**Hand-over after the visit: fruit picking robot for greenhouse jujube**

The grower can't find enough hands for the winter jujube harvest. He wants a wheeled robot with an arm that picks fruit singly and lays it in a crate. An operator drives it remotely from tree to tree. We expect to build 20 a year.

**Picking**
- Fruit hangs 0.25 to 1.65 m above the path, up to 0.5 m in from the robot's side. One side of the path is picked per pass.
- The hand must come in level, so that it doesn't push up through the foliage.
- Fruit is 20 to 45 mm across and weighs up to 60 g. It must not bruise.
- He will fit tools of his own later: face to ISO 9409-1-50-4-M6, up to 3.5 kg at the face.

**Crate**
- His own crates: 456 x 312 mm over the rim, 442 x 298 mm below it, 257 mm high, 15 kg of fruit. They are changed by hand, without tools.

**Paths**
- At most 1,150 mm long and 700 mm wide, arm and loose leads aside.
- It must turn round within 1.4 m at the row's end, arm folded.
- The ground is compacted soil with hoses across it: 85 mm of ground clearance.
- Speed at least 0.9 m/s.
- The trailer's ramp takes 200 kg, crate empty.

**Power**
- 48 V, to suit his chargers, and 4 hours on a charge.

**Surroundings**
- Up to 40 °C, humid, with leaf dust and drips from above.
- People work alongside. They need an emergency stop at the front and another near the arm, and the robot must stand within 0.2 m.

# The design

**What the tree and the path ask for**

Three cases size the robot: a level grip at both ends of the height range, a 3.5 kg tool at full reach, and a turn on the spot with 200 kg of robot and 15 kg of fruit.

**1. Turning at the row's end: four driven wheels, no steering**

Steered wheels lose. With the 621 mm wheelbase and 40° of lock, the turning centre lies 621 / tan 40° = 740 mm to the side, and the outer front corner needs a circle of about 2.6 m. Skid steering turns within about 1.2 m, folded arm included.

- Sliding the tyres round asks 0.8 x (215 x 9.81 / 4) x 621/780 x 0.165 = 55 N m of each wheel, at a friction of 0.8 and with even wheel loads. Each gearmotor gives 70 N m, and 100 at peak.
- At 350°/s a 330 mm tyre runs 1.0 m/s.
- Each axle has two 6005 bearings of its own, 42 mm between centres, so the gearbox carries no wheel load. The outer one bears 527 x 82/42 = 1.0 kN of weight, and a turn adds about as much. It is rated 10.1 kN.

**2. Reaching 0.25 and 1.65 m with a level hand: an arm on a lift**

The arm has links of 385 and 368 mm, 753 in all. Fruit 0.5 m past the wheels lies 0.80 m from the base axis. With the hand level, the wrist's pitch axis must then stand about 527 mm out. The hand can sit 102 mm above or below that axis.

- From a fixed foot at the best height, the wrist must go 598 mm up and down: √(527² + 598²) = 797 mm. The arm is too short. One 44 mm longer would just reach, but dead straight, with no freedom to pass a branch.
- With a lift of 343 mm, the shoulder stands between 749 and 1,092 mm. The wrist is then at most 697 mm away, and the elbow stays bent.

**3. A lift that fits a 460 mm plate: double scissors with rails**

The top pivots rise from 182 to 525 mm above the lower ones. A single scissor would need legs of about 560 mm, which span 530 mm when low and overrun the plate. Two stages do it with 390 mm legs.

- Two self-locking actuators of 1,500 N push on the upper legs. At the bottom the platform moves about 3.6 times as far as they do: 3,000 / 3.6 = 830 N. I rate it at 700 N for friction. Arm, tool and plates are about 40 kg, or 390 N.
- Scissors alone would let the arm sway. Two profile rails on slotted uprights, each with carriages 100 mm apart, take its moment: 112 / 0.1 / 2 = 560 N a carriage, rated 6.37 kN.
- The frames' walls are only 3 mm thick. Each fixed pivot is therefore pressed through the wall and a spacer welded behind it, which gives seats 7.1 and 22.7 mm long.
- The tie over the uprights is set back, so that the shoulder's cap swings past it with about 5 mm to spare. That gap and the open scissors can crush a hand: a guard outside the uprights, its ends turned in to the scissors, and a bellows on the scissors' other three sides must keep hands out, their heights still to be worked out.

**4. Holding a tool at arm's length: two sizes of joint**

With 4.2 kg beyond gripper and camera I estimate 112 N m at the shoulder, still to be tested. Of this the load is 4.2 x 9.81 x 0.86 = 35.

| | Base, shoulder, elbow | Three wrists |
|---|---|---|
| Need, estimated | 112 N m | 9 N m |
| Rated / peak | 120 / 190 N m | 10 / 28 N m |
| Motor x 100 x 0.7 | 133 N m | 35 N m |
| Reducer, average / peak | 140 / 204 N m | 14 / 36 N m |
| Output screws, by friction | 12 x 5.8 kN x 0.15 x 28.5 mm = 298 N m | 8 x 3.4 kN x 0.15 x 17 mm = 69 N m |

One size throughout would be simpler, but large reducers, motors and brakes in the wrists add 5.5 kg about 0.79 m out, or 43 N m at the shoulder. The sum, 155 N m, is beyond its rating.

Spring brakes hold the joints without power: 1.5 x 100 = 150 N m in the large ones. Housings and elbow are A356 castings. The links are 6061 tube, bonded and dowelled so that the pitch axes stay parallel.

**5. Gripping without bruising: three soft fingers**

Two flat jaws touch a round fruit at two points, and it can roll out. Three ribbed TPU fingers centre it. A lead screw stepper moves a spider by 5 mm, which opens the tips to about 70 mm. Its 120 N gives 40 N a finger, and 40 x 14/76 = 7.4 N at the fruit. A depth camera beside the hand is tilted 20° toward the fingers.

**6. Drips, dust and the crate: tub, deck and hood**

A welded tub of 2.66 mm steel holds drives and battery between the wheels. The battery slides out sideways in a drawer. Two hatches with foam seals carry the wheel drivers. A 1.52 mm hood covers the switchgear, and the crate stands on it between four angles with 6 mm of play on each side.

**7. Cables across moving joints**

- Arm supply and data climb to the platform in a 30-link chain, then run from board to board through the hollow joints.
- Camera and gripper leads run outside in a sleeve, so they can be changed without opening a joint. A spare loop under the hood feeds lift and base. A cuff at the wrist holds spare camera lead.
- The computer's service lead plugs into a capped socket at the rear. Hung from a fixed gland it would reach the ground, where it could trip someone or catch in a wheel, so it comes off before driving.

**Making 20 a year**

- Sheet steel: laser cut, then folded, welded and coated as each piece needs. No press tools.
- Plates: cut or routed from aluminium, then drilled.
- Rim halves: spun.
- Housings and elbow: sand cast, with the seats milled. The fitted seats of each drum are bored from one side.
- Shafts, pins, flanges and tubes: turned.
- Caps: printed in ASA, face down.
- Fingers: moulded on their side in a small two-plate tool.
- Bought: tyres, gearmotors, reducers, frameless motors, brakes, bearings, actuators, rails, battery, switchgear, camera.

**Assembly and service**

1. Weld and coat the tub, fit axles and gearmotors, close it with the deck.
2. Build the lift upward from its base on its plate, add uprights and rails, bolt it down.
3. Fit electrics, hood and wheels.
4. Build each joint on the bench. Stack the arm from the foot, plug the bus, then close the caps.
5. Add gripper, chain, battery and crate. Test the stop circuit.

For service, the battery's drawer slides out after four screws and lifts out after two more. Each wheel driver comes out with its hatch, and each joint's board from under its cap.

**Check against the brief**

- Fruit at 0.25 to 1.65 m, hand level: met at 0.5 m in, on the side away from the uprights. Low fruit close to the wheels leaves little room behind the hand; to be tested. Straight in, the hand needs 0.80 - 0.53 = 0.27 m before the wrist's pitch axis and 0.06 m for the joint behind it, 0.33 m in all; nearer fruit must be taken with it turned along the row, and whether the forearm then clears the wheels has to be worked out.
- Fruit of 20 to 45 mm and 60 g: met; the tips open to about 70 mm and close to 6 mm, and three fingers at 7.4 N hold far more than 0.6 N. Bruising, and getting the fruit off its stalk: to be tested.
- Tool face and 3.5 kg: face met. The load is within the 4.2 kg rating, but the shoulder has only 8 N m to spare and the first wrist joint 1 N m, and a long tool uses that up; how far past the face its weight may lie has to be worked out, then to be tested.
- Crate: met, 454 x 310 mm between the angles, and lifted out by hand. Its 15 kg: met, at most 159 N x (560/4 - 442/8) / (402 x 1.52²/6) = 87 N/mm² in the roof, which yields at 140.
- Laying fruit in it: the far side is 0.70 m from the base axis, within the links' 0.75 m; how low the hand gets between the walls has to be worked out.
- Size: met, 1,041 mm long over the front stop button, and 620 mm wide from the tyres to the lift's stop button.
- Turning in 1.4 m: met, about 1.2 m.
- Ground clearance: met, 98 mm under the hatch screws, which leaves 13 mm for the tyres' squash.
- Speed: met, 1.0 m/s.
- Remote driving: through the computer's wireless link; to be tested.
- Mass: 148 kg estimated; to be weighed.
- 48 V: met. His chargers: not shown; they must stop at 15 x 3.65 = 54.8 V, give at most 10 A and take the keyed plug, which he has to be asked. Four hours: to be tested; 48 x 30 / 4 allows 360 W on average.
- Stopping: 1.0² / (2 x 4) = 0.13 m, which leaves relay and drivers 0.07 s to respond; to be tested. Buttons at the front and by the lift: met.
- People alongside: missed. The lift can crush a hand, and nothing senses a person in the way.
- 40 °C, damp and dust: missed for dust while the hood is open at the rear; heat and damp are to be tested once it is closed.
- 20 a year: these processes suit it; not costed.

Weak spots, all still open:

- The hood is open at the rear. It sheds drips, but not spray from behind. Leaf dust gets in too, so a rear panel with a filtered outlet must close it, with a brushed slot where the leads pass and the sleeve can still slide. The leads leave spread over about 430 mm of its width: their way to that slot and the outlet's size have to be worked out, and the heat inside then has to be tested.
- Only the controller keeps the arm off the uprights and the lift: its keep-out zones have to be set and proved before release.
- Nothing senses a person in the way. Safety scanners at both ends must stop the robot before it reaches anyone, their height over the hoses and the reach of their fields still to be worked out; toward the row, where leaves would blind them, the arm needs a safe limit on speed and force, still to be worked out. The model that follows doesn't have the scanners, the guard and bellows round the lift or the hood's rear panel yet; these and the arm's limit must be in place before release.
- No clip holds the outer sleeve before the upper arm: a guide that lets it slide has to be worked out with the guard.
- Only the operator sees to it that the service lead is unplugged before driving: a switch at the socket must block the wheels while it is in.
- The service leads end loose over the crate's rim and must be laid aside to change it: the hood needs a hook for them.

design.py (build123d, millimetres) builds the pieces and their assembly, and ends with product, the parts list, where each made piece names the folder of its shop programs. Its other words: bodies: what moves as one, the first standing still; joins: how the copies of a body hold; joints: a tree, each at 0 in the pose drawn; loops: pins that close a linkage; couples: gears, screws, belts and cables; rolls: how it runs on the floor; cables: drawn only; order: each copy with the way it comes from, and how far; show: about six seconds of the product at work; along: threaded on before the wire is fixed; carries: the load of its use; yearly: how many are made in a year; spec: the ratings, loads, sizes and flows of such a product; drives: what moves each axis; tools: tool points with their payload. Part 1 of 5:

FILE: design.py
"""Greenhouse jujube picking robot: skid-steer chassis, double scissor lift, six-axis arm and three-finger gripper."""

from collections import defaultdict, namedtuple
from contextlib import contextmanager
from math import acos, atan2, cos, degrees, hypot, pi, radians, sin, sqrt, tan
from types import SimpleNamespace

from build123d import *


# ---------------------------------------------------------------- stock
HOOD_T, LIGHT_T, BODY_T, FRAME_T, LUG_T, LEG_T, PLATE_T, THICK_T = 1.52, 1.9, 2.66, 3.04, 4.76, 6.35, 9.53, 12.7
PITCH = {2: 0.4, 2.5: 0.45, 3: 0.5, 4: 0.7, 5: 0.8, 6: 1, 8: 1.25, 10: 1.5, 12: 1.5, 16: 1.5}
CLEAR = {2: 2.4, 2.5: 2.9, 3: 3.4, 4: 4.5, 5: 5.5, 6: 6.6, 8: 9, 10: 11}
CAP_HEAD = {2: 3.8, 2.5: 4.5, 3: 5.5, 4: 7, 5: 8.5, 6: 10, 8: 13}
BUTTON_HEAD = {3: 5.7, 4: 7.6, 5: 9.5, 6: 10.5}
KEY_FLATS = {2: 1.5, 2.5: 2, 3: 2.5, 4: 3, 5: 4, 6: 5, 8: 6}
LOW_KEY_FLATS = {3: 2, 4: 2.5, 5: 3, 6: 4, 8: 5}
NUT_FLATS = {3: 5.5, 4: 7, 5: 8, 6: 10, 8: 13, 10: 16}
SUNK_HEAD = 2.24  # ISO 10642 head, in diameters
EDGE_BREAK = 0.3  # on the cut edges that a hand meets

# ---------------------------------------------------------------- chassis
DECK_X, DECK_Y, DECK_Z, DECK_SKIRT = 500, 280, 380, 28  # half length, half width, top
TUB_X, TUB_Y, TUB_Z, TUB_LIP, TUB_BEVEL = (-400, 422), 150, 105, 32, 11  # front end, lips and bevel
TUB_TOP, TUB_FLOOR = DECK_Z - BODY_T, TUB_Z + BODY_T
TUB_BOLT_Y = 167
DECK_BOLTS = [(x, s * TUB_BOLT_Y) for x in (-385, -130) for s in (-1, 1)]
THROUGH_BOLTS = [(x, s * TUB_BOLT_Y) for x in (130, 400) for s in (-1, 1)]
CROSS_TUBE, CROSS_WALL, CROSS_X = 20, 2, (-190, 222)
GUSSET_X, GUSSET_W = 52, (45, 12)  # on both sides of each axle; width at the floor and at the top
BELLY_PORT, BELLY_PLATE, BELLY_PITCH = (176, 164), (196, 208), (144, 188)  # a hatch under each axle
SEAL_T, SEAL_GAP, SEAL_STOP, DECK_SEAL_W = 1.5, 1, 10, 12  # foam squeezed by a third; a washer in each screw hole is its stop
DRAIN_D, DRAINS, DRIVER_LIFT = 5, [(-80, 74), (80, -74)], 12  # in each belly plate; its driver stands clear of it
DECK_PORT, BATTERY_PORT, PORT_D = (-150, 70), (-150, -118), 40
AXLE_X, AXLE_Z, AXLE_D = (-298, 323), 165, 25
WHEEL_OUT = 86  # from the tub's side to the wheel's middle
TYRE_R, CARCASS_R, TYRE_HALF, LUGS = AXLE_Z, 154, 56, 13
RIM_T, RIM_SEAT, RIM_HALF, RIM_R, RIM_BEND = 2.28, 75, 41, 96, 4
RIM_WELL, VALVE_D, VALVE_L = (63, 17), 8, 20  # radius and half width of the well
WHEEL_PCD, HUB_R, HUB_T, HUB_PILOT, HUB_Z, END_WASHER = 90, 55, 12, 19, (64, 96), 4
AXLE_PCD, AXLE_PILOT, AXLE_FLANGE, AXLE_NOSE, AXLE_NOSE_R = 80, 28, 10, 60, 31
BEARING_GRIP, SLIP_FIT = 0.012, 0.02  # a ground journal (m5) over its bearing's bore; a shaft under a hub that slides on
AXLE_BEARING, AXLE_BEARING_Z = (AXLE_D, 47, 12), (-2, 40)  # 6005
KEY_W, KEY_H, KEY_SEAT, KEY_L, KEY_Z = 8, 7, 4, 28, (-42, 79.5)  # DIN 6885
GEARBOX, GEARMOTOR_R, SLEEVE_FLOAT = (96, 90, 80), (40, 34), 0.5  # radii of motor and brake; the hollow shaft is clear of washer and circlip
BATTERY, BATTERY_X, BATTERY_Y, BATTERY_PLUG = (240, 220, 170), sum(AXLE_X) / 2, 6, (48, 36, 16)  # it lies across the tub
RUNNER, RUNNER_L, RUNNER_X = 25, 264, 70  # the battery's drawer slides on two tubes
DRAWER_Z, DRAWER_W, DRAWER_END, DRAWER_PORT = TUB_FLOOR + RUNNER, 244, -142, (248, 332)  # width and top of the opening
DRAWER_FRONT, DRAWER_BOLTS = (280, 121, 344), [(s * 132, z) for s in (-1, 1) for z in (165, 315)]  # width, foot and top
DRAWER_LIP, DRAWER_STOPS, KEEPER_LAP, KEEPER_PLAY = (100, 17), [(-30, 66), (30, 66)], 10, 0.9  # the rear lip meets two screws after 200 mm
HANDLE, HANDLE_Z = (120, 40, 10), 240  # between its feet, height, rod
WHEEL_DRIVER = (130, 90, 40)
EAR, EAR_T = 16, 2  # mounting ears of the bought boxes
BUTTON_AT, ISOLATOR_AT, SERVICE_AT = (-49, 178), (43, 178), (55, 270)  # y, z on the rear panel
CHARGE_AT = (0, 313)  # on the front panel

# ---------------------------------------------------------------- hood and crate
HOOD_X, HOOD_Z, HOOD_FOOT, HOOD_RETURN, MITRE_GAP = (-DECK_X - 0.5, -98), 621, 24, (22, 14), 0.3
HOOD_EAVE, PANEL_X, PANEL_Z = 16, HOOD_X[0] - HOOD_T, (DECK_Z - 8, HOOD_Z - 3)  # the roof laps the front panel, and that laps the deck
HOOD_BOLT_Y = DECK_Y - 14
HOOD_BOLTS = [(x, s * HOOD_BOLT_Y) for x in (-460, -300, -135) for s in (-1, 1)]
PANEL_BOLTS = [(s * HOOD_BOLT_Y, z) for s in (-1, 1) for z in (420, 585)]
STOP_AT, RESET_AT = (-85, 582), (85, 582)  # y, z on the hood's front
FAN_AT, FAN, FAN_T, FAN_PITCH, GUARD_T, FILTER_T = (0, 556), 80, 25, 71.5, 2, 12
CRATE_X, CRATE, CRATE_LIP, CRATE_R, CRATE_PLAY = -305, (298, 442, 257), 7, 28, 6
LOCATOR_H, LOCATOR_FOOT, LOCATOR_BOLT = 55, 33, 21
END_LOCATOR, SIDE_LOCATOR = (180, (-55, 55)), (275, (-92, 0, 92))  # length, screws; the long one just fits the tumbler
END_LOCATOR_X = -345
CONTROLLER, CONTROLLER_AT, CONTROLLER_SOCKETS = (245, 180, 56), (-300, 10), (-90, -60, 35, 95)
COMPUTER, COMPUTER_AT = (150, 72, 110), (-265, -214)
LIFT_DRIVER, LIFT_DRIVER_AT = (110, 66, 36), (-255, 214)
TRANSMITTER, TRANSMITTER_AT = (64, 40, 22), (-268, -153)  # the computer's end of the camera's active lead
DIN_X, DIN_L, DIN_BOLTS, MODULE_GAP = -446, 508, (-247, 247), 2  # 35 mm top-hat rail
MODULES = {"Breaker": (54, 76), "Contactor": (54, 92), "Safety relay": (45, 110), "Branch breaker": (18, 76), "Converter 24 V": (60, 105), "Converter 12 V": (40, 105), "Terminal block": (66, 60),
           "Fuse block": (24, 60), "Brake chopper": (45, 105)}

# ---------------------------------------------------------------- lift
LIFT_PLATE_X, LIFT_Z, LIFT_Y = (40, DECK_X), DECK_Z + PLATE_T, 10
CORNER_BOLTS = [(x, s * (DECK_Y - 17)) for x in (57, 483) for s in (-1, 1)]
LEG_L, LEG_W, STAGE_RISE = 390, 22, 169
PIVOT_X, PIVOT_Z = 44, 412
LEG_SPAN = sqrt(LEG_L**2 - STAGE_RISE**2)
PIN_D, BUSH_D, BUSH_FLANGE, PIN_PLAY, END_PLAY = 10, 12, 1, 0.04, 0.4  # bushes
PIN_HEAD, PIN_FLATS, PIN_GRIP = (16, 3), 13, 0.04  # a spanner holds the head; a fixed pivot is pressed through its frame and the spacer welded to it
LAYER, INNER_Y = 7.8, 162  # a leg with its bush's flange and room for paint and the plate's tolerance; the first layer from the lift's middle
OUTER_Y, BASE_Y, TOP_Y = INNER_Y + LAYER, INNER_Y + 3 * LAYER, INNER_Y + 4 * LAYER
BASE_X, BASE_H, TOP_X, TOP_H, FRAME_END = (22, 494), 42, (14, 488), 46, 24
TOP_PIVOT_Z = PIVOT_Z + 2 * STAGE_RISE
TOP_Z = TOP_PIVOT_Z + 30
ROLLER_D, SLOT_X = 14, (324, 458)
BASE_BOLTS = [(x, s * 157) for x in (160, 290) for s in (-1, 1)]
TIE_AT, PUSH_BAR_AT, PUSH_BAR, PUSH_WALL, LUG_REACH = 40, 60, 20, 3, 18  # push bar
BEAM_X, BEAM, BEAM_BOLTS = 380, (50, 40, 4, 280), [(34, y) for y in (-115, 0, 115)]
ACTUATOR_Y, ACTUATOR_Z, ACTUATOR_SHUT, EYE_W, EYE_PIN, EYE_BORE = 80, 418, 255, 20, 6, 6.4
FORK_HALF = EYE_W / 2 + 0.3 + LUG_T
ARM_PLATE_X, ARM_PLATE_Y = (58, 462), 162
ARM_PLATE_BOLTS = [(x, s * 140) for x in (80, 250, 433) for s in (-1, 1)]
ARM_X, ARM_Z = 250, TOP_Z + THICK_T
UPRIGHT, UPRIGHT_X, UPRIGHT_Y, UPRIGHT_L = 40, (188, 310, 432), 256, 645  # 40 x 40 profile, slot 8
SLOT_LIP = 4.3
TOP_TIE_X, TOP_TIE_W, TOP_TIE_SPARE = (140, 454), 48, (232, 270)  # its inner edge lies behind the rails' faces, so the shoulder swings past it at every height
RAIL_X, RAIL_L, RAIL_Z, RAIL_PITCH, RAIL_H = UPRIGHT_X[::2], 520, 731, 40, 16
RAIL_BOLTS = [(RAIL_PITCH * k, 0) for k in range(-6, 7)]
CARRIAGE_L, CARRIAGE_Z, CARRIAGE_PITCH, CARRIAGES = 58.8, 765, 25, (-100, 0)  # two on each rail take the arm's moment as a couple
RAIL_STOP, NUT_BAR = (16, 20, 12), (RAIL_L + 40, 12, 5)
STATION, STATION_AT, STATION_PITCH = (68, 27, 53), (371, 670), (40, 54)  # the lift's stop button: side, depths of base and lid; x, z between two uprights
LIFT_RANGE = [-156, 187]  # the actuators' end switches; the rail stops stand about 8 beyond them
HANGER_Y = UPRIGHT_Y - UPRIGHT / 2 - RAIL_H  # its face against the carriage
GUIDE_X, GUIDE_Y, GUIDE_Z, GUIDE_PITCH, PAD_Y, PAD = (158, 462), (122, HANGER_Y), ARM_Z + PLATE_T, 36, 134, (60, 24)
GUIDE_SLOT, GUIDE_SLOT_W, GUIDE_SPARE = (-2, 8), 7, [(365, 211), (381, 204)]  # slots set the plate to the rails
CHAIN, CHAIN_PITCH, CHAIN_BAR, CHAIN_RUNS, CHAIN_BOW = (22, 42), 30, 3.5, (19, 5), 6  # links in the two runs and in the bow
CHAIN_R = CHAIN_PITCH / 2 / sin(pi / CHAIN_BOW / 2)
CHAIN_X, CHAIN_Y, CHAIN_TOP, CHAIN_BOLT_Y = (4 - CHAIN_R, 4 + CHAIN_R), 246, 975, 10
CHAIN_BOLT_Z = [CHAIN_TOP - CHAIN_PITCH * (links - 0.5) for links in CHAIN_RUNS]
CHAIN_FOOT = ((-21, 21), (-10, 10), CHAIN_BOLT_Z[0] - DECK_Z)  # span and screws across, height of the chain's screws
CHAIN_ARM = ((-150, 21), (-138, -114), CHAIN_BOLT_Z[1] - ARM_Z)

# ---------------------------------------------------------------- arm
FOOT_TO_SHOULDER, UPPER_ARM, FOREARM, ELBOW_DEPTH, WRIST_TO_FLANGE = 112, 385, 368, 79, 100
BASE_TURN, UPPER_RISE, FOREARM_RISE, WRIST_LEAN, WRIST_TURN = 24.5, 52.5, 186.5, 2, -14
FOOT_R, FOOT_T, FOOT_PCD, FOOT_GRIP, FOOT_FLAT, CONNECTOR_Z = 74.5, 12, 132, 8, 62, 23.5  # four M8 and two dowels
SEAM_GAP, CAP_WALL, BOARD_T, RING_T, BRAKE_FLANGE, CARRIER_RIM = 1, 2.5, 1.6, 4, 3, 3
RING_SCREW, DISC_T, DISC_GAP = (2, 3), 1.1, 1.4  # an encoder ring's set screw, its disc, and the disc's distance from the board (0.5 over the chip)
CARRIER_PILOT, DECK_LEAD_IN, BAND_FREE, BAND_SQUEEZE = 1.4, 0.4, 0.98, 0.2
TUBE_STEP, TUBE_HEAD, TUBE_SINK = 0.5, (2, 1.2), 1.5  # the cable tube's shoulder for the ring, its head
GASKET_T, CAP_GAP = 2, 1.35  # the cap seats on its posts with the foam squeezed by a third

# The reducers are hollow-shaft units of the high-torque series, with the series' own flanges: 110 with 12 holes on 102, and 70 with 8 on 64.
# Their four input threads and their dowel hole, and the thin hollow brakes, are to order
# A joint's own frame: the cap toward +z, the output toward -z
LARGE = SimpleNamespace(
    r=58, out=65, top=70, branch=71, room=54.5, seam=46, slant=13, band=1.4, lead_in=0.8,
    flange_r=55, flange_t=9, flange_pcd=102, bolts=12, m=4, body_r=45, depth=27.5, rise=21,  # size 25 reducer
    output_r=38, output_pcd=57, dowel=(6, 10), hollow=14.5, sleeve=17.5, input_r=21, input_l=33.5, input_pcd=37, input_m=3,
    stator_r=42.5, stack=18, winding=5.5, ledge=1.4, gap_r=31.5, rotor_r=25.5,  # 85 x 18 motor
    bearing=(30, 42, 7), shaft_bore=12, flat=14, tube=(9, 11), tube_grip=0.06, brake_r=31, brake_h=16, brake_pcd=70, brake_rim=39,
    small_m=3, post_flats=5.5, board_post=20, cap_post=40, post_pcd=93, post_turns=(45, 135, 225, 315), board_r=42, wire=2.6, lead=2.4,
    disc_r=22.25, sensor_r=18.5, plug_x=30, plug_y=(-21, -11), plug_z=5, pegs=(3, (0,), -4.4),  # a bus plug runs from its back to its socket's mouth
    socket_r=50, socket=14, web=6, cup_r=34, radials=8, way_w=18, way_floor=47)
SMALL = SimpleNamespace(
    r=38, out=56, top=54, branch=46, room=35.5, seam=33, slant=11, band=0.8, lead_in=0.4,
    flange_r=35, flange_t=7, flange_pcd=64, bolts=8, m=3, body_r=27, depth=26, rise=19,  # size 14 reducer
    output_r=22.5, output_pcd=34, dowel=(3, 8), hollow=7, sleeve=9, input_r=14.5, input_l=32.5, input_pcd=23.5, input_m=2.5,
    stator_r=30, stack=10, winding=4.5, ledge=1.2, gap_r=21.5, rotor_r=16.5,  # 60 x 10 motor
    bearing=(17, 26, 5), shaft_bore=7, flat=7.9, tube=(5, 6), tube_grip=0.04, brake_r=21, brake_h=11, brake_pcd=49, brake_rim=27.5,
    small_m=2.5, post_flats=4.5, board_post=15, cap_post=30, post_pcd=65, post_turns=(60, 180, 300), board_r=29, wire=1.8, lead=1.6,
    disc_r=15, sensor_r=11.25, plug_x=19.5, plug_y=(-16.5, -9), plug_z=3, pegs=(1.7, (-1.25, 1.25), -5.7),  # a bus socket's pegs: size, places across it, place along it
    socket_r=33, socket=9, web=4.5, cup_r=21, radials=6, way_w=14, way_floor=32)
for size in (LARGE, SMALL):
    size.skirt = SEAM_GAP - size.out
    size.seat = size.rise - size.out  # the reducer's flange bears here
    size.input_z = size.seat + size.input_l
    size.stator_z = size.input_z + 2
    size.deck = size.stator_z + size.stack + size.winding + 2  # the bearing carrier bears here
    size.brake_z = size.deck + size.bearing[2] + 1
    size.bearing_z = size.deck + 0.5
    size.ring_z = size.brake_z + size.brake_h + 0.5
    size.board_z = size.brake_z + BRAKE_FLANGE + size.board_post
    size.output_ring_z = size.board_z + BOARD_T + DISC_GAP + DISC_T
    size.from_front = size.body_r > size.stator_r  # the stator goes in from the wider end, so that all seats are bored from one side
    size.carrier_pilot = size.stator_r - (size.ledge + 0.02 if size.from_front else 0)
    size.post_top = size.deck + CARRIER_RIM + size.cap_post
    size.neck = size.r - 0.5  # radius of a branch or socket
    size.tube_r = size.tube[1] + TUBE_STEP  # the cable tube between its two seats
    size.tube_seat = size.tube_r + TUBE_STEP / 2
    size.hub_r = size.tube[1] + 2 * TUBE_HEAD[0]
BUS_TURN = 30  # each bus socket lies half way between two of the board's screws, so that its plug passes outside their heads
BRAKE_TURNS, LEAD_NOTCH, BRAKE_PLUG_TURN, PLUG_INSET, MOTOR_PLUG_PITCH = (90, 210, 330), 15, 125, 4.5, 3.5
ARCH, ARCH_FOOT, ARCH_RAISE, BRANCH_BLEND = ((-0.25, 0), (0.35, 0.38), (0.95, 0)), 3, 0.8, 3  # the arched pad on each side of a drum, in radii
UPPER_BRANCH, UPPER_R, UPPER_WALL, UPPER_FLANGE_R, UPPER_PCD, UPPER_BOLTS, UPPER_SPIGOT, UPPER_GRIP = 68, 40, 4, 51, 90, 10, 4, 6  # wall and spigot
FORE_BRANCH, FORE_R, FORE_WALL, FORE_SOCKET_R, FORE_SPIGOT, ELBOW_REACH = 54, 35, 4, 33, 16, 82  # wall and spigots
FORE_RING, FORE_GROOVE = 3, (0.9, 0.4)  # a groove sets off a ring at each end of the forearm's tube
LINK_PIN, LINK_PIN_L, PIN_FIT = 4, 12, 0.02  # dowels that clock the links; their holes are reamed this much under or over
DOWEL_FLOAT = 0.5  # a reducer's dowel has this much room each way along the output flange's radial slot
TOOL_R, TOOL_NOSE, TOOL_PCD, TOOL_RECESS = 31.5, 10, 50, 31.5  # ISO 9409-1-50-4-M6
TOOL_L, TOOL_PLUG_Z = WRIST_TO_FLANGE - SMALL.out, 22
UPPER_STRAPS, FORE_STRAPS, WRIST_STRAP = [(150, 195)], [(112, 160), (268, 125)], (-52.5, 215)  # place along the link, turn of the sleeve round it
STRAP_W, STRAP_T, SLEEVE_D, COUPLER = 11, 1.5, 14, (12, 32)
CUFF_R, CUFF_NOSE, CUFF_W, CUFF_SNAPS = SMALL.r + ARCH_RAISE, 24, (12, 55), ((14, 12), (50, 22))  # width at the back and at the nose; snaps along and across its side

# ---------------------------------------------------------------- gripper: z out of the flange, x toward the camera
CAMERA, CAMERA_PITCH, CAMERA_PLUG = (25, 90, 25), 45, (35, 28)  # the plug's place across the back, and its length
PLUG_SCREW, PLUG_PITCH, CAMERA_VENT, CAMERA_VENTS = (2, 3), 11, (14, 2.5), [(y, z) for y in (-20, 20) for z in (9, 15)]  # vents in its underside: size; places across and from the back
CAMERA_BEND_X, CAMERA_REACH, CAMERA_TILT = 58, 29, 20  # it looks at the finger tips
ADAPTER_R, ADAPTER_T, ADAPTER_BORE, MOTOR_PLATE_T, MOTOR_PLATE_GRIP, MOTOR_PLATE_PITCH = 34, 6, 12, 5, 1.8, (52, 26)
STEPPER, STEPPER_L, STEPPER_PITCH, STEPPER_BELL = 42.3, 49, 31, 10  # NEMA 17: the front bell is tapped right through, and four tie screws enter it from behind
STEPPER_PLUG, STEPPER_PLUG_Z = (16, 9, 8), 6 - STEPPER_L  # on the side of the rear bell
PALM_Z = LUG_T + ADAPTER_T + MOTOR_PLATE_T + STEPPER_L
FINGER_TURNS, FINGER_W, FINGER_ROOT, FINGER_L, FINGER_SKIN, FINGER_RIBS = (60, 180, 300), 16, (8, 34), 70, 2.2, 8
FINGER_TIP, FINGER_TIP_W, FINGER_LIP, SPACER_D = (4.5, 9), 10, (3.1, 4), 6  # the lip's radius and length
CHEEK_T, KNUCKLE_PLAY = 1.52, 0.3
KNUCKLE, DRIVE_PIN, FINGER_Z, FINGER_BOLTS = (30, 26), (16, 23), (36, 46), [(15, 41), (28, 41)]  # radius, height over the palm
POST, POST_PITCH = (10, FINGER_W - KNUCKLE_PLAY, 31), 8
SPIDER_T, SPIDER_R, NUT_PCD, GRIP_TRAVEL, SCREW_LEAD = 7, 20, 16, 5, 2


# ================================================================ features
Bore = namedtuple("Bore", "at way d depth kind sink pocket blind", defaults=("drill", 0, None, False))
UP, DOWN = (0, 0, 1), (0, 0, -1)
ON_FLOOR = (Align.CENTER, Align.CENTER, Align.MIN)
CUT = Mode.SUBTRACT


def polar(r, turn):
    return r * cos(radians(turn)), r * sin(radians(turn))


def circle_of(pcd, count, first=0):
    return [polar(pcd / 2, first + 360 * k / count) for k in range(count)]


def turned_about(points, turn):
    c, s = polar(1, turn)
    return [(p[0] * c - p[1] * s, p[0] * s + p[1] * c, *p[2:]) for p in points]


def square_of(pitch, across=None):
    return [(a * pitch / 2, b * (across or pitch) / 2) for a in (-1, 1) for b in (-1, 1)]


def level(points, z):
    return [(x, y, z) for x, y in points]


def plain(points, way, d, depth, **more):
    return [Bore(tuple(p), tuple(way), d, depth, **more) for p in points]


def clear(points, way, m, depth):
    return plain(points, way, CLEAR[m], depth)


def sunk(points, way, m, depth):
    return plain(points, way, CLEAR[m], depth, sink=SUNK_HEAD * m)


def counterbored(points, way, m, depth, pocket):
    return plain(points, way, CLEAR[m], depth, pocket=(CAP_HEAD[m] + (1 if m > 3 else 0.5), pocket))


def tapped(points, way, m, depth, blind=True):
    return plain(points, way, m, depth, kind="tap", blind=blind)


def reamed(points, way, d, depth, blind=False):
    return plain(points, way, d, depth, kind="ream", blind=blind)


def drill(bores):
    """Cuts holes into the part being built. A blind thread has three more pitches of core hole."""
    alike = defaultdict(list)
    for b in bores:
        alike[b._replace(at=None, way=None)].append(Plane(b.at, z_dir=b.way).location)
    for b, mouths in alike.items():
        r, wide = b.d / 2, b.pocket[0] / 2 if b.pocket else max(b.sink, b.d) / 2
        wall = [(wide, -0.6)] + ([(wide, b.pocket[1]), (r, b.pocket[1])] if b.pocket else [(wide, 0), (r, wide - r)] if b.sink else [])
        wall.append((r, b.depth + (0 if b.blind else 0.3)))
        if b.blind and b.kind != "drill":
            core, more = (r - PITCH[b.d] / 2, 3 * PITCH[b.d]) if b.kind == "tap" else (r - 0.1, 1)
            wall += [(core, b.depth), (core, b.depth + more)]
        tool = Solid.revolve(outline([(0, -0.6), *wall, (0, wall[-1][1])], Plane.XZ), 360, Axis.Z)
        with Locations(*mouths):
            add(tool, mode=CUT)


def broken(points):
    """Corners given as (u, v, c) become chamfers of c."""
    out = []
    for k, p in enumerate(points):
        if len(p) == 2:
            out.append(p)
            continue
        for q in (points[k - 1], points[(k + 1) % len(points)]):
            share = p[2] / hypot(q[0] - p[0], q[1] - p[1])
            out.append((p[0] + (q[0] - p[0]) * share, p[1] + (q[1] - p[1]) * share))
    return out


def outline(points, plane=Plane.XY):
    """A face through the points; corners given as (u, v, r) are rounded to r."""
    face = Face(Wire.make_polygon([p[:2] for p in points]))
    for p in points:
        if len(p) == 3:
            face = face.fillet_2d(p[2], [face.vertices().sort_by_distance((*p[:2], 0))[0]])
    return plane * (face if face.normal_at().Z > 0 else -face)


def turn_profile(points, mode=Mode.ADD):
    """Revolves (radius, z) or (radius, z, chamfer) about z."""
    revolve(outline(broken(points), Plane.XZ), Axis.Z, mode=mode)


def strip(middle, t, plane, r=None):
    """The section of sheet bent along a middle line, with an inside radius of one thickness unless r is given."""
    line, sides = [Vector(p) for p in middle], {1: [], -1: []}
    runs = [(b - a).normalized() for a, b in zip(line, line[1:])]
    for k, p in enumerate(line):
        a, b = runs[max(k - 1, 0)], runs[min(k, len(runs) - 1)]
        mitre = Vector(-a.Y - b.Y, a.X + b.X) / (1 + a.dot(b))
        for s, side in sides.items():
            q, bend = p + mitre * (s * t / 2), a.cross(b).Z
            side.append((q.X, q.Y) if abs(bend) < 1e-9 else (q.X, q.Y, (r or t) + (0 if bend * s > 0 else t)))
    return outline(sides[1] + sides[-1][::-1], plane)


def across_x(x):
    return Plane.YZ.offset(x)


def across_y(y):
    """Sketches in x and z; extrudes toward -y."""
    return Plane.XZ.offset(-y)


def block(xs, ys, zs, mode=Mode.ADD):
    with Locations((sum(xs) / 2, sum(ys) / 2, sum(zs) / 2)):
        Box(abs(xs[1] - xs[0]), abs(ys[1] - ys[0]), abs(zs[1] - zs[0]), mode=mode)


def slab(xs, ys, zs, r, mode=Mode.ADD):
    corners = [(xs[0], ys[0], r), (xs[1], ys[0], r), (xs[1], ys[1], r), (xs[0], ys[1], r)]
    extrude(outline(corners, Plane.XY.offset(zs[0])), zs[1] - zs[0], mode=mode)


def rod(at, way, r, length, mode=Mode.ADD):
    with Locations(Plane(at, z_dir=way).location):
        Cylinder(r, length, align=ON_FLOOR, mode=mode)


def hexagon(flats, z0, z1, mode=Mode.ADD):
    extrude(outline(circle_of(2 * flats / sqrt(3), 6), Plane.XY.offset(z0)), z1 - z0, mode=mode)


def slot(a, b, width, plane):
    with BuildSketch() as sketch:
        with Locations(((a[0] + b[0]) / 2, (a[1] + b[1]) / 2)):
            SlotCenterToCenter(hypot(b[0] - a[0], b[1] - a[1]), width, rotation=degrees(atan2(b[1] - a[1], b[0] - a[0])))
    return plane * sketch.face()


def both(half, middle=0):
    return middle - half, middle + half


def ring_profile(inner, outer, z0, z1, c=None):
    return [(r, z, c) if c and r else (r, z) for r, z in ((inner, z0), (outer, z0), (outer, z1), (inner, z1))]


def turned(profile, bores=()):
    with BuildPart() as piece:
        turn_profile(profile)
        drill(bores)
    return piece.part


def plate(xs, ys, t, r, bores):
    with BuildPart() as piece:
        slab(xs, ys, (0, t), r)
        drill(bores)
    return piece.part


# ================================================================ standard parts
def shank(m, length):
    return [(0, -length), (m / 2, -length, 0.1 * m)]


def make_cap_screw(m, length):
    with BuildPart() as screw:
        turn_profile([*shank(m, length), (m / 2, 0), (CAP_HEAD[m] / 2, 0), (CAP_HEAD[m] / 2, m, 0.1 * m), (0, m)])
        hexagon(KEY_FLATS[m], 0.45 * m, m, CUT)
    return screw.part


def make_button_screw(m, length):
    r = BUTTON_HEAD[m] / 2
    with BuildPart() as screw:
        turn_profile([*shank(m, length), (m / 2, 0), (r, 0), (r, 0.1 * m), (0.8 * r, 0.36 * m), (0.5 * r, 0.55 * m), (0, 0.55 * m)])
        hexagon(LOW_KEY_FLATS[m], 0.22 * m, m, CUT)
    return screw.part


def make_sunk_screw(m, length):
    r = SUNK_HEAD * m / 2
    with BuildPart() as screw:
        turn_profile([*shank(m, length), (m / 2, m / 2 - r), (r, 0), (0, 0)])
        hexagon(LOW_KEY_FLATS[m], -0.44 * m, 0, CUT)
    return screw.part


def make_hex_bolt(m, length):
    with BuildPart() as bolt:
        turn_profile([*shank(m, length), (m / 2, 0), (0, 0)])
        hexagon(NUT_FLATS[m], 0, 0.65 * m)
    return bolt.part


def make_nut(m, height, flats=None):
    with BuildPart() as nut:
        hexagon(flats or NUT_FLATS[m], 0, height)
        Hole(m / 2)
    return nut.part


LOCK_NUT = {3: (2.4, 4), 4: (3.2, 5), 5: (4.7, 6.2), 6: (5.2, 7)}  # height of the hexagon, and in all


def make_lock_nut(m):
    with BuildPart() as nut:
        hexagon(NUT_FLATS[m], 0, LOCK_NUT[m][0])
        Cylinder(0.46 * NUT_FLATS[m], LOCK_NUT[m][1], align=ON_FLOOR)
        Hole(m / 2)
    return nut.part


def make_stud(m, length):
    return turned([(0, 0), (m / 2, 0), (m / 2, length, 0.1 * m), (0, length)])


def make_set_screw(m, length):
    with BuildPart() as screw:
        turn_profile([*shank(m, length), (m / 2, 0), (0, 0)])
        hexagon(0.45 * m, -0.6 * m, 0, CUT)
    return screw.part


CLINCH = {4: (5.4, 7.9, 2), 5: (6.4, 8.7, 2), 6: (8.7, 11, 4)}  # shank, body, height
CLINCH_POST = 7.1  # shank of an M4 clinch standoff


def make_clinch_nut(m):
    neck, body, height = CLINCH[m]
    return turned([(m / 2, -0.9), (neck / 2, -0.9), (neck / 2, 0), (body / 2, 0), (body / 2, height), (m / 2, height)])


def make_ring(bore, outside, width):
    return turned(ring_profile(bore / 2, outside / 2, 0, width))


def make_inner_ring(bore, outside, width):
    return make_ring(bore, bore + 0.32 * (outside - bore), width)


def make_outer_ring(bore, outside, width):
    return make_ring(bore + 0.32 * (outside - bore) + 0.2, outside, width)


def make_clip(groove, outside, t, mouth):
    with BuildPart() as clip:
        turn_profile(ring_profile(groove / 2, outside / 2, 0, t))
        block((0, outside), both(mouth / 2), (0, t), CUT)
    return clip.part


POST_STUD, POST_THREAD = 8, 7


def make_standoff(j, length):
    with BuildPart() as post:
        hexagon(j.post_flats, 0, length)
        rod((0, 0, 0), DOWN, j.small_m / 2, POST_STUD)
        rod((0, 0, length), DOWN, j.small_m / 2, POST_THREAD, CUT)
    return post.part


def make_gland():
    with BuildPart() as gland:
        turn_profile([(0, -8), (6, -8), (6, 5.5), (8.4, 5.5), (8.4, 17), (6, 22), (0, 22)])
        hexagon(15, 0, 3.5)
        Hole(3.25)
    return gland.part


def ear_holes(box):
    return square_of(box[0] + EAR, box[1] - 24)


def make_cased_unit(box, m, fins=0):
    """A bought box with an ear at each end, and cooling fins on its lid."""
    length, width, height = box
    with BuildPart() as unit:
        slab(both(length / 2), both(width / 2), (0, height), 4)
        slab(both(length / 2 + EAR), both(width / 2 - 4), (0, EAR_T), 3)
        for k in range(fins):
            block(both(length / 2), both(2, (k - (fins - 1) / 2) * 7), (height - 6, height), CUT)
        drill(clear(level(ear_holes(box), EAR_T), DOWN, m, EAR_T))
    return unit.part


# ================================================================ chassis
def shifted(points, x, y, swap=False):
    return [(x + (b if swap else a), y + (a if swap else b)) for a, b in points]


BELLY_BOLTS = [p for x in AXLE_X for p in shifted(square_of(*BELLY_PITCH), x, 0)]
BATTERY_STUDS = shifted(ear_holes(BATTERY), 0, BATTERY_Y, swap=True)


def make_tub():
    wall, lip, low, high = TUB_Y - BODY_T / 2, TUB_Y + TUB_LIP, TUB_Z + BODY_T / 2, TUB_TOP - BODY_T / 2
    with BuildPart() as tub:
        extrude(strip([(-lip, high), (-wall, high), (-wall, low + TUB_BEVEL), (TUB_BEVEL - wall, low), (wall - TUB_BEVEL, low), (wall, low + TUB_BEVEL), (wall, high), (lip, high)], BODY_T, across_x(TUB_X[0])), TUB_X[1] - TUB_X[0])
        drill(plain([(x, -TUB_Y, AXLE_Z) for x in AXLE_X], (0, 1, 0), 2 * AXLE_PILOT + 0.3, 2 * TUB_Y))
        drill(clear([(x + a, -TUB_Y, AXLE_Z + b) for x in AXLE_X for a, b in circle_of(AXLE_PCD, 4, 45)], (0, 1, 0), 6, 2 * TUB_Y))
        drill(plain(level(DECK_BOLTS, TUB_TOP), DOWN, CLINCH[6][0], BODY_T) + clear(level(THROUGH_BOLTS, TUB_TOP), DOWN, 6, BODY_T))
        for x in AXLE_X:
            slab(both(BELLY_PORT[0] / 2, x), both(BELLY_PORT[1] / 2), (TUB_Z, TUB_FLOOR), 8, CUT)
        drill(plain(level(BELLY_BOLTS, TUB_Z), UP, CLINCH[5][0], BODY_T))
        extrude(outline(ring_profile(*both(DRAWER_PORT[0] / 2, BATTERY_X), DRAWER_Z - 1, DRAWER_PORT[1], 3), across_y(TUB_Y)), BODY_T, mode=CUT)
        drill(plain([(BATTERY_X + x, TUB_Y, z) for x, z in DRAWER_BOLTS], (0, -1, 0), CLINCH[5][0], BODY_T))
        drill(plain(level(shifted(DRAWER_STOPS, BATTERY_X, 0), TUB_Z), UP, CLINCH[6][0], BODY_T))
    return tub.part


def make_gusset():
    """Leads a wheel's moment from the wall into floor and lip. Lies flat: x is the robot's y, y its z."""
    wall, top, snipe = TUB_Y - BODY_T, TUB_TOP - 2 * BODY_T - 1, TUB_BEVEL + 3
    with BuildPart() as gusset:
        extrude(outline([(wall - GUSSET_W[0], TUB_FLOOR), (wall - snipe, TUB_FLOOR), (wall, TUB_FLOOR + snipe), (wall, top), (wall - GUSSET_W[1], top, 3), (wall - GUSSET_W[0], AXLE_Z + GUSSET_X, 20)]), BODY_T)
    return gusset.part


def make_belly_plate():
    holes = clear(level(square_of(*BELLY_PITCH), 0), UP, 5, BODY_T) + plain(level(ear_holes(WHEEL_DRIVER), 0), UP, CLINCH_POST, BODY_T) + plain(level(DRAINS, 0), UP, DRAIN_D, BODY_T)
    return plate(both(BELLY_PLATE[0] / 2), both(BELLY_PLATE[1] / 2), BODY_T, 8, holes)


def hatch_gasket(outside, opening, bolts):
    with BuildPart() as gasket:
        slab(*outside, (0, SEAL_T), 8)
        slab(*opening, (0, SEAL_T), 3, CUT)
        drill(plain(level(bolts, 0), UP, SEAL_STOP, SEAL_T))
    return gasket.part


def make_belly_gasket():
    return hatch_gasket([both(v / 2) for v in BELLY_PLATE], [both(v / 2) for v in BELLY_PORT], square_of(*BELLY_PITCH))


def make_drawer_gasket():
    return hatch_gasket((both(DRAWER_FRONT[0] / 2), DRAWER_FRONT[1:]), (both(DRAWER_PORT[0] / 2), (DRAWER_Z - 1, DRAWER_PORT[1])), DRAWER_BOLTS)


def make_deck_seal():
    return plate(both(DECK_SEAL_W / 2), both(TUB_Y - 1), SEAL_T, 1, ())


def make_battery_drawer():
    low, back, (wide, deep) = DRAWER_Z + BODY_T / 2, DRAWER_END + BODY_T / 2, DRAWER_LIP
    with BuildPart() as drawer:
        extrude(strip([(back, DRAWER_Z + BODY_T - deep), (back, low), (0, low)], BODY_T, across_x(-wide / 2)), wide)
        block(both(DRAWER_W / 2), (DRAWER_END + 4 * BODY_T, TUB_Y + SEAL_GAP), (DRAWER_Z, DRAWER_Z + BODY_T))
        drill(plain(level(BATTERY_STUDS, DRAWER_Z), UP, 5, BODY_T))
    return drawer.part


HANDLE_FEET = [(x, HANDLE_Z) for x in both(HANDLE[0] / 2)]
HANDLE_HOLES = tapped(level(HANDLE_FEET, 0), UP, 5, 10)


def make_drawer_front():
    """Lies flat: x is the robot's x from the drawer's middle, y its z."""
    return plate(both(DRAWER_FRONT[0] / 2), DRAWER_FRONT[1:], BODY_T, 8, clear(level(DRAWER_BOLTS + HANDLE_FEET, 0), UP, 5, BODY_T))


def make_drawer_handle():
    half, high, r = HANDLE[0] / 2, HANDLE[1], HANDLE[2] / 2
    with BuildPart() as handle:
        with BuildLine(across_y(HANDLE_Z)):
            FilletPolyline((-half, 0), (-half, high), (half, high), (half, 0), radius=3 * r)
        with BuildSketch(), Locations(HANDLE_FEET[0]):
            Circle(r)
        sweep()
        drill(HANDLE_HOLES)
    return handle.part


def make_drawer_keeper():
    """Guides an edge of the drawer and holds it down, all the way out."""
    x, top = DRAWER_W / 2 + KEEPER_PLAY + LIGHT_T / 2, DRAWER_Z + BODY_T + KEEPER_PLAY + LIGHT_T / 2
    with BuildPart() as keeper:
        extrude(strip([(x, TUB_FLOOR), (x, top), (DRAWER_W / 2 - KEEPER_LAP, top)], LIGHT_T, across_y(RUNNER_L / 2)), RUNNER_L)
    return keeper.part


def make_battery_plug(tight=0.04):
    long, wide, high = BATTERY_PLUG
    wide += tight  # the grip of its sprung contacts
    low, top = BATTERY[2] + 2, BATTERY[2] + high - 2
    with BuildPart() as plug:
        extrude(outline(broken([(-wide / 2, low), (wide / 2, low), (wide / 2, top, 4), (-wide / 2, top)]), across_x(BATTERY[0] / 2 - long)), long - 4)
    return plug.part


def make_battery():
    with BuildPart() as pack:
        add(make_cased_unit(BATTERY, 5))
        block((BATTERY[0] / 2 - 22, BATTERY[0] / 2), both(BATTERY_PLUG[1] / 2 + 2), (BATTERY[2], BATTERY[2] + BATTERY_PLUG[2]))  # socket
        add(make_battery_plug(tight=0), mode=CUT)
        for y in both(BATTERY[1] / 3):  # carrying straps
            extrude(strip([(x, BATTERY[2] + z) for x, z in ((-95, -2), (-60, 10), (60, 10), (95, -2))], 2, across_y(y + 12)), 24)
    return pack.part


def end_panel(ports):
    """Lies flat: x is the robot's y, y its z."""
    with BuildPart() as panel:
        extrude(outline(broken([(-TUB_Y, TUB_Z, TUB_BEVEL), (TUB_Y, TUB_Z, TUB_BEVEL), (TUB_Y, TUB_TOP - SEAL_GAP), (-TUB_Y, TUB_TOP - SEAL_GAP)])), BODY_T)
        for at, d in ports:
            rod((*at, 0), UP, d / 2, BODY_T, CUT)
    return panel.part


def make_front_panel():
    return end_panel([(CHARGE_AT, 22.3)])


def make_rear_panel():
    return end_panel([(BUTTON_AT, 22.3), (ISOLATOR_AT, 22.3), (SERVICE_AT, 22.3)])


def make_kick_strip():
    return plate(both(TUB_Y - TUB_BEVEL), (TUB_Z + 2, TUB_Z + 26), BODY_T, 3, ())


CROSS_L = 2 * (TUB_Y - BODY_T) - 0.1


def square_tube(side, wall, length):
    with BuildPart() as tube:
        slab(both(side / 2), both(side / 2), both(length / 2), 1.5 * wall)
        slab(both(side / 2 - wall), both(side / 2 - wall), both(length / 2), 0.5 * wall, CUT)
    return tube.part


def make_cross_tube():
    return square_tube(CROSS_TUBE, CROSS_WALL, CROSS_L)


def make_runner():
    return square_tube(RUNNER, CROSS_WALL, RUNNER_L)


CHAIN_BOLT_X = 22  # from a chain bracket's back to the screws of its foot
CHAIN_FOOT_BOLTS = [(CHAIN_X[0] + CHAIN[0] / 2 + CHAIN_BOLT_X, CHAIN_Y + y) for y in CHAIN_FOOT[1]]
UNIT_BOLTS = [*shifted(ear_holes(CONTROLLER), *CONTROLLER_AT, swap=True), *shifted(ear_holes(COMPUTER), *COMPUTER_AT),
              *shifted(ear_holes(LIFT_DRIVER), *LIFT_DRIVER_AT), *shifted(ear_holes(TRANSMITTER), *TRANSMITTER_AT)]
DECK_STUDS = {4: UNIT_BOLTS + [(DIN_X, y) for y in DIN_BOLTS], 5: CHAIN_FOOT_BOLTS}


def tray(xs, half, z, side, end, t):
    """Sheet with its outer face at z and four walls; negative heights hang down."""
    mid, y, (x0, x1) = z + (t if side > 0 else -t) / 2, half - t / 2, (xs[0] + t / 2, xs[1] - t / 2)
    extrude(strip([(-y, z + side), (-y, mid), (y, mid), (y, z + side)], t, across_x(xs[0] + 2 * t)), xs[1] - xs[0] - 4 * t)
    extrude(strip([(x0, z + end), (x0, mid), (x1, mid), (x1, z + end)], t, across_y(half - 2 * t)), 2 * half - 4 * t)


def make_deck():
    with BuildPart() as deck:
        tray(both(DECK_X), DECK_Y, DECK_Z, -DECK_SKIRT, -DECK_SKIRT, BODY_T)
        drill(clear(level(DECK_BOLTS + THROUGH_BOLTS, DECK_Z), DOWN, 6, BODY_T))
        drill(clear(level(HOOD_BOLTS, DECK_Z), DOWN, 5, BODY_T))
        drill(plain(level(CORNER_BOLTS, DECK_Z), DOWN, CLINCH[6][0], BODY_T))
        drill(plain(level([DECK_PORT, BATTERY_PORT], DECK_Z), DOWN, PORT_D, BODY_T))
        for m, points in DECK_STUDS.items():
            drill(plain(level(points, DECK_Z), DOWN, m, BODY_T))
    return deck.part


def make_grommet():
    r = PORT_D / 2
    return turned([(r - 4, -BODY_T - 2), (r + 3, -BODY_T - 2, 1), (r + 3, -BODY_T), (r, -BODY_T), (r, 0), (r + 3, 0), (r + 3, 2, 1), (r - 4, 2)])


SEAT_R = (AXLE_BEARING[1] - 0.02) / 2  # N7
AXLE_HOUSING = [(SEAT_R, -2.5, 0.5), (AXLE_PILOT, -2.5, 0.5), (AXLE_PILOT, 0), (48, 0, 0.5), (48, AXLE_FLANGE, 1), (AXLE_NOSE_R, AXLE_FLANGE, 2), (AXLE_NOSE_R, AXLE_NOSE, 1), (SEAT_R, AXLE_NOSE, 0.5),
                (SEAT_R, AXLE_BEARING_Z[1]), (SEAT_R - 2.5, AXLE_BEARING_Z[1]), (SEAT_R - 2.5, AXLE_FLANGE), (SEAT_R, AXLE_FLANGE)]
AXLE_HOUSING_HOLES = clear(level(circle_of(AXLE_PCD, 4, 45), 0), UP, 6, AXLE_FLANGE)


def make_axle_housing():
    return turned(AXLE_HOUSING, AXLE_HOUSING_HOLES)


COLLAR_R, COLLAR_Z = 15, AXLE_BEARING_Z[1] + AXLE_BEARING[2]
AXLE_END = -BODY_T - GEARBOX[2] - SLEEVE_FLOAT  # the inner screw clamps its washer to the axle's own end
AXLE_GROOVE = (11.95, AXLE_BEARING_Z[0] - 1.4, AXLE_BEARING_Z[0] - 0.1)  # DIN 471, 25 x 1.2, with 0.2 of end float
AXLE_HOLES = tapped([(0, 0, HUB_Z[1] - 1)], DOWN, 8, 18) + tapped([(0, 0, AXLE_END)], UP, 8, 18)


def axle_profile(stock=0):
    """Stock is left on the bearings' journal and the seal's land, for grinding."""
    end, journal, land, step = (AXLE_D - SLIP_FIT) / 2, (AXLE_D + BEARING_GRIP) / 2 + stock, COLLAR_R + stock, sum(AXLE_GROOVE[1:]) / 2
    return [(0, AXLE_END), (end, AXLE_END, 1), (end, step - 0.4), (journal, step + 0.4), (journal, COLLAR_Z), (land, COLLAR_Z, 0.5), (land, HUB_Z[0], 0.5), (end, HUB_Z[0]), (end, HUB_Z[1] - 1, 1), (0, HUB_Z[1] - 1)]


def key_outline(z, width=KEY_W - 0.02):
    return slot((0, z - (KEY_L - KEY_W) / 2), (0, z + (KEY_L - KEY_W) / 2), width, across_x(AXLE_D / 2 - KEY_SEAT))


def make_axle():
    with BuildPart() as axle:
        turn_profile(axle_profile())
        turn_profile(ring_profile(AXLE_GROOVE[0], AXLE_D, *AXLE_GROOVE[1:]), CUT)
        extrude([key_outline(z) for z in KEY_Z], KEY_W, mode=CUT)
        drill(AXLE_HOLES)
    return axle.part


def make_key():
    with BuildPart() as key:
        extrude(key_outline(0, KEY_W), KEY_H)
    return key.part


RIM_STUDS = circle_of(WHEEL_PCD, 4)  # flush studs keep the rim's halves together when the wheel is off
HUB_FACE, KEYWAY_TOP = WHEEL_OUT - RIM_T, AXLE_D / 2 + 3.3
HUB = [(AXLE_D / 2, HUB_Z[0], 0.5), (22, HUB_Z[0], 0.5), (22, HUB_FACE - HUB_T), (HUB_R, HUB_FACE - HUB_T, 1), (HUB_R, HUB_FACE, 1), (HUB_PILOT, HUB_FACE), (HUB_PILOT, HUB_Z[1], 1), (AXLE_D / 2, HUB_Z[1], 0.5)]
HUB_HOLES = tapped(level(circle_of(WHEEL_PCD, 4, 45), HUB_FACE), DOWN, 10, HUB_T, blind=False) + plain(level(RIM_STUDS, HUB_FACE), DOWN, 13, HUB_T)


def make_hub():
    with BuildPart() as hub:
        turn_profile(HUB)
        block((0, KEYWAY_TOP), both(KEY_W / 2), HUB_Z, CUT)
        drill(HUB_HOLES)
    return hub.part


RIM_LINE = [(HUB_PILOT + 0.25, RIM_T / 2), (RIM_WELL[0], RIM_T / 2), (RIM_SEAT, RIM_WELL[1]), (RIM_SEAT, RIM_HALF), (RIM_R - 6, RIM_HALF), (RIM_R, RIM_HALF + 7)]  # 6 inch bead seat
RIM_HOLES = clear(level(circle_of(WHEEL_PCD, 4, 45), RIM_T), DOWN, 10, RIM_T)
WELL_ENDS = [Vector(0, *p) for p in RIM_LINE[1:3]]
VALVE_AT, VALVE_WAY = (WELL_ENDS[0] + WELL_ENDS[1]) / 2, Vector(1, 0, 0).cross(WELL_ENDS[1] - WELL_ENDS[0]).normalized()
OUTER_RIM_HOLES = RIM_HOLES + plain(level(RIM_STUDS, RIM_T), DOWN, 6, RIM_T) + plain([VALVE_AT - VALVE_WAY * RIM_T / 2], VALVE_WAY, VALVE_D + 1, RIM_T + 0.5)
INNER_RIM_HOLES = RIM_HOLES + clear(level(RIM_STUDS, RIM_T), DOWN, 6, RIM_T)


def rim_half(bores):
    with BuildPart() as rim:
        revolve(strip(RIM_LINE, RIM_T, Plane.XZ, RIM_BEND), Axis.Z)
        drill(bores)
    return rim.part


def make_outer_rim_half():
    return rim_half(OUTER_RIM_HOLES)


def make_inner_rim_half():
    return rim_half(INNER_RIM_HOLES)


def mirrored_section(half):
    return outline(half + [(p[0], -p[1], *p[2:]) for p in half[::-1]], Plane.XZ)

def make_inner_tube():
    bead, heel = RIM_SEAT + RIM_T / 2, RIM_HALF - RIM_T / 2

    def section(t):
        return mirrored_section([(RIM_WELL[0] + 3.7 + 1.3 * t, 4), (bead + t, RIM_WELL[1] - 0.5 - 0.4 * t), (bead + t, heel - 9 - t), (RIM_R + 0.4 * t, heel - 7 - t),
                                 (RIM_R + 14 + 0.5 * t, TYRE_HALF - 6 - t, 10 - t), (CARCASS_R - 7 - t, TYRE_HALF - 6 - t, 20 - t)])

    with BuildPart() as tube:
        revolve(section(0.03), Axis.Z)
        rod(VALVE_AT - VALVE_WAY * 2, VALVE_WAY, VALVE_D / 2, VALVE_L + 2)
        revolve(section(1.2), Axis.Z, mode=CUT)
        rod(VALVE_AT - VALVE_WAY * 4, VALVE_WAY, 2, VALVE_L, CUT)
    return tube.part


def make_tyre():
    bead, heel = RIM_SEAT + RIM_T / 2, RIM_HALF - RIM_T / 2
    flank = [(bead, heel, 4.5), (RIM_R - 3, heel), (RIM_R + 12, TYRE_HALF, 14), (CARCASS_R, TYRE_HALF, 26)]
    lining = [(bead - 1, heel - 9), (RIM_R, heel - 7), (RIM_R + 14, TYRE_HALF - 6, 10), (CARCASS_R - 7, TYRE_HALF - 6, 20)]
    crown = [(CARCASS_R - 30, TYRE_HALF - 2), (TYRE_R - 5, TYRE_HALF - 2), (TYRE_R, TYRE_HALF - 8)]
    bar = [(-22, -3), (-10, -3), (24, 36), (27, TYRE_HALF + 1), (12, TYRE_HALF + 1), (10, 39)]
    with BuildPart() as lug:
        revolve(outline([(CARCASS_R - 12, -10), *crown, (TYRE_R, -10)], Plane.XZ), Axis.Z)
        extrude(outline(bar, across_x(RIM_R)), TYRE_R, mode=Mode.INTERSECT)
    with BuildPart() as tyre:
        revolve(mirrored_section(flank), Axis.Z)
        with Locations(*[Rot(0, 0, 180 * k / LUGS) * Rot(180 * (k % 2), 0, 0) for k in range(2 * LUGS)]):
            add(lug.part)
        revolve(mirrored_section(lining), Axis.Z, mode=CUT)
    return tyre.part


GEARMOTOR_HOLES, SLEEVE_R = tapped(level(circle_of(AXLE_PCD, 4, 45), 0), DOWN, 6, 14), 20


def make_gearmotor():
    wide, high, deep = GEARBOX
    with BuildPart() as case:
        slab(both(wide / 2), both(high / 2), (-deep, 0), 10)
        rod((0, high / 2, -deep / 2 - 1), (0, 1, 0), GEARMOTOR_R[0], 110)  # motor
        rod((0, high / 2, -deep / 2 - 1), (0, 1, 0), GEARMOTOR_R[1], 150)  # brake and encoder
        rod((0, 0, 0), DOWN, AXLE_PILOT - 3, 3, CUT)
        rod((0, 0, 0), DOWN, SLEEVE_R + 0.05, deep, CUT)
        drill(GEARMOTOR_HOLES)
    return case.part


def make_gearmotor_sleeve():
    with BuildPart() as sleeve:
        turn_profile(ring_profile(AXLE_D / 2, SLEEVE_R, -GEARBOX[2], AXLE_GROOVE[1] - SLEEVE_FLOAT + BODY_T, 0.5))
        block((0, KEYWAY_TOP), both(KEY_W / 2), (-GEARBOX[2], 0), CUT)
    return sleeve.part


def make_power_button():
    return turned([(0, -32), (9, -32), (9, -18), (11, -18), (11, 0), (12.5, 0), (12.5, 3, 1), (8, 3), (8, 5, 0.5), (0, 5)])


def make_charging_socket():
    return turned([(0, -24), (9, -24), (9, -12), (11, -12), (11, 0), (14, 0), (14, 2), (12, 2), (12, 12, 1), (0, 12)])


def make_isolator():
    with BuildPart() as switch:
        turn_profile([(0, -44), (10.5, -44), (10.5, -18), (11, -18), (11, 0), (15, 0), (15, 5, 1), (0, 5)])
        slab(both(4), both(19), (5, 18), 3)
    return switch.part


# ================================================================ hood and crate
def locator_places():
    """Each locator's back lies against the crate, its foot points away from it."""
    x, y = CRATE[0] / 2 + CRATE_PLAY, CRATE[1] / 2 + CRATE_PLAY
    return ([Pos(END_LOCATOR_X, s * y, HOOD_Z) * Rot(0, 0, 90 * s) for s in (-1, 1)],
            [Pos(CRATE_X + s * x, 0, HOOD_Z) * Rot(0, 0, 90 - 90 * s) for s in (-1, 1)])


LOCATOR_BOLTS = [tuple((place * Pos(LOCATOR_BOLT, y)).position)[:2] for places, kind in zip(locator_places(), (END_LOCATOR, SIDE_LOCATOR)) for place in places for y in kind[1]]


def make_hood():
    """The four corner reliefs are closed with sealant"""
    t, (x0, x1), lip, relief = HOOD_T, HOOD_X, HOOD_RETURN[1], 2 * HOOD_T + MITRE_GAP
    y, foot, low, high, eave = DECK_Y - t / 2, DECK_Y - HOOD_FOOT, DECK_Z + t / 2, HOOD_Z - t / 2, PANEL_X - SEAL_GAP - t / 2
    with BuildPart() as hood:
        extrude(strip([(-foot, low), (-y, low), (-y, high), (y, high), (y, low), (foot, low)], t, across_x(x0 + 2 * t)), x1 - x0 - 4 * t)
        extrude(strip([(eave, HOOD_Z - HOOD_EAVE), (eave, high), (x1 - t / 2, high), (x1 - t / 2, HOOD_Z - lip)], t, across_y(DECK_Y - relief)), 2 * (DECK_Y - relief))
        for s in (-1, 1):  # returns that stiffen the sides; the rear ones meet the roof's lip in a mitre
            edge = [(x0 + t / 2, s * (DECK_Y - HOOD_RETURN[0])), (x0 + t / 2, s * y), (x1 - t / 2, s * y), (x1 - t / 2, s * (DECK_Y - lip))]
            extrude(strip(edge, t, Plane.XY.offset(DECK_Z + 2 * t)), HOOD_Z - DECK_Z - 2 * t - relief)
            corner = [(2 * t, relief), (relief, 2 * t), (lip + MITRE_GAP, lip), (lip, lip + MITRE_GAP)]
            extrude(outline([(s * (DECK_Y - a), HOOD_Z - b) for a, b in corner], across_x(x1 - t)), t, mode=CUT)
        drill(plain(level(HOOD_BOLTS, DECK_Z), UP, CLINCH[5][0], t))
        drill(plain([(x0, *p) for p in PANEL_BOLTS], (1, 0, 0), CLINCH[4][0], t))
        drill(plain(level(LOCATOR_BOLTS, HOOD_Z), DOWN, 4, t))
    return hood.part


def make_hood_front():
    """Lies flat: x is the robot's y, y its z."""
    with BuildPart() as panel:
        slab(both(DECK_Y), PANEL_Z, (0, HOOD_T), 4)
        drill(clear(level(PANEL_BOLTS + shifted(square_of(FAN_PITCH), *FAN_AT), 0), UP, 4, HOOD_T))
        drill(plain(level([STOP_AT, RESET_AT], 0), UP, 22.3, HOOD_T))  # 22 mm push button standard
        for rise in range(-27, 28, 9):  # fan grille
            half = round(sqrt(34**2 - rise**2))
            extrude(slot((FAN_AT[0] - half, FAN_AT[1] + rise), (FAN_AT[0] + half, FAN_AT[1] + rise), 6, Plane.XY), HOOD_T, mode=CUT)
    return panel.part


def make_hood_seal():
    return plate(both(DECK_Y - 4 * HOOD_T), (HOOD_Z - HOOD_EAVE + 1, PANEL_Z[1] - 1), SEAL_T, 1, ())


def angle_bracket(ys, foot, height, t, bores):
    with BuildPart() as bracket:
        extrude(strip([(t / 2, height), (t / 2, t / 2), (foot, t / 2)], t, across_y(ys[1])), ys[1] - ys[0])
        drill(bores)
    return bracket.part


def locator(length, bolts):
    return angle_bracket(both(length / 2), LOCATOR_FOOT, LOCATOR_H, LIGHT_T, clear([(LOCATOR_BOLT, y, 0) for y in bolts], UP, 4, LIGHT_T))


def make_end_locator():
    return locator(*END_LOCATOR)


def make_side_locator():
    return locator(*SIDE_LOCATOR)


def make_crate():
    x, y, high = CRATE[0] / 2, CRATE[1] / 2, CRATE[2]
    rib, wall, rows = 5, 2.5, [(10, 56), (60, 110), (114, 186), (190, 240)]
    corners = [Pos(a * (x - CRATE_R), b * (y - CRATE_R)) * Rot(0, 0, degrees(atan2(b, a)) + turn) for a, b in square_of(2) for turn in (-43, 3)]
    with BuildPart() as corner_fields:
        revolve([outline(ring_profile(CRATE_R - rib, CRATE_R + 1, *row), Plane.XZ) for row in rows], Axis.Z, 40)
    with BuildPart() as crate:
        slab(both(x), both(y), (0, high), CRATE_R)
        chamfer(crate.edges().group_by(Axis.Z)[0], rib)  # leads it in between the locators
        slab(both(x + CRATE_LIP), both(y + CRATE_LIP), (high - 12, high), CRATE_R)
        slab(both(x - rib - wall), both(y - rib - wall), (4, high), CRATE_R - rib, CUT)
        for plane, depth, bays, bay in ((Plane.YZ, x, 5, 76), (Plane.XZ, y, 3, 80)):
            fields, windows = [], []
            for middle in (bay * (k - (bays - 1) / 2) for k in range(bays)):
                for z0, z1 in rows:
                    fields.append(ring_profile(*both(bay / 2 - 1.5, middle), z0, z1))
                    if bays == 3 and middle == 0 and z1 == rows[-1][1]:  # hand hole
                        windows.append(slot((-24, (z0 + z1) / 2), (24, (z0 + z1) / 2), 24, plane))
                    elif (z1 == rows[-1][1]) == (bays == 3) or z0 < rows[2][0]:
                        windows += [outline(ring_profile(*both(3, middle + 14 * k), z0 + 8, z1 - 8), plane) for k in range(-2, 3)]
            extrude([outline(f, plane.offset(s * depth)) for f in fields for s in (-1, 1)], rib, both=True, mode=CUT)
            extrude(windows, depth, both=True, mode=CUT)
        with Locations(*corners):  # the ribs run on round the corners
            add(corner_fields.part, mode=CUT)
        rod((0, -y, 146), (0, 1, 0), 18, 2 * y, CUT)
    return crate.part


def make_din_rail():
    with BuildPart() as rail:
        extrude(strip([(-17.5, 7), (-13, 7), (-13, 0.5), (13, 0.5), (13, 7), (17.5, 7)], 1, across_y(DIN_L / 2), 0.8), DIN_L)
        drill(clear([(0, y, 0) for y in DIN_BOLTS], UP, 4, 1))
    return rail.part
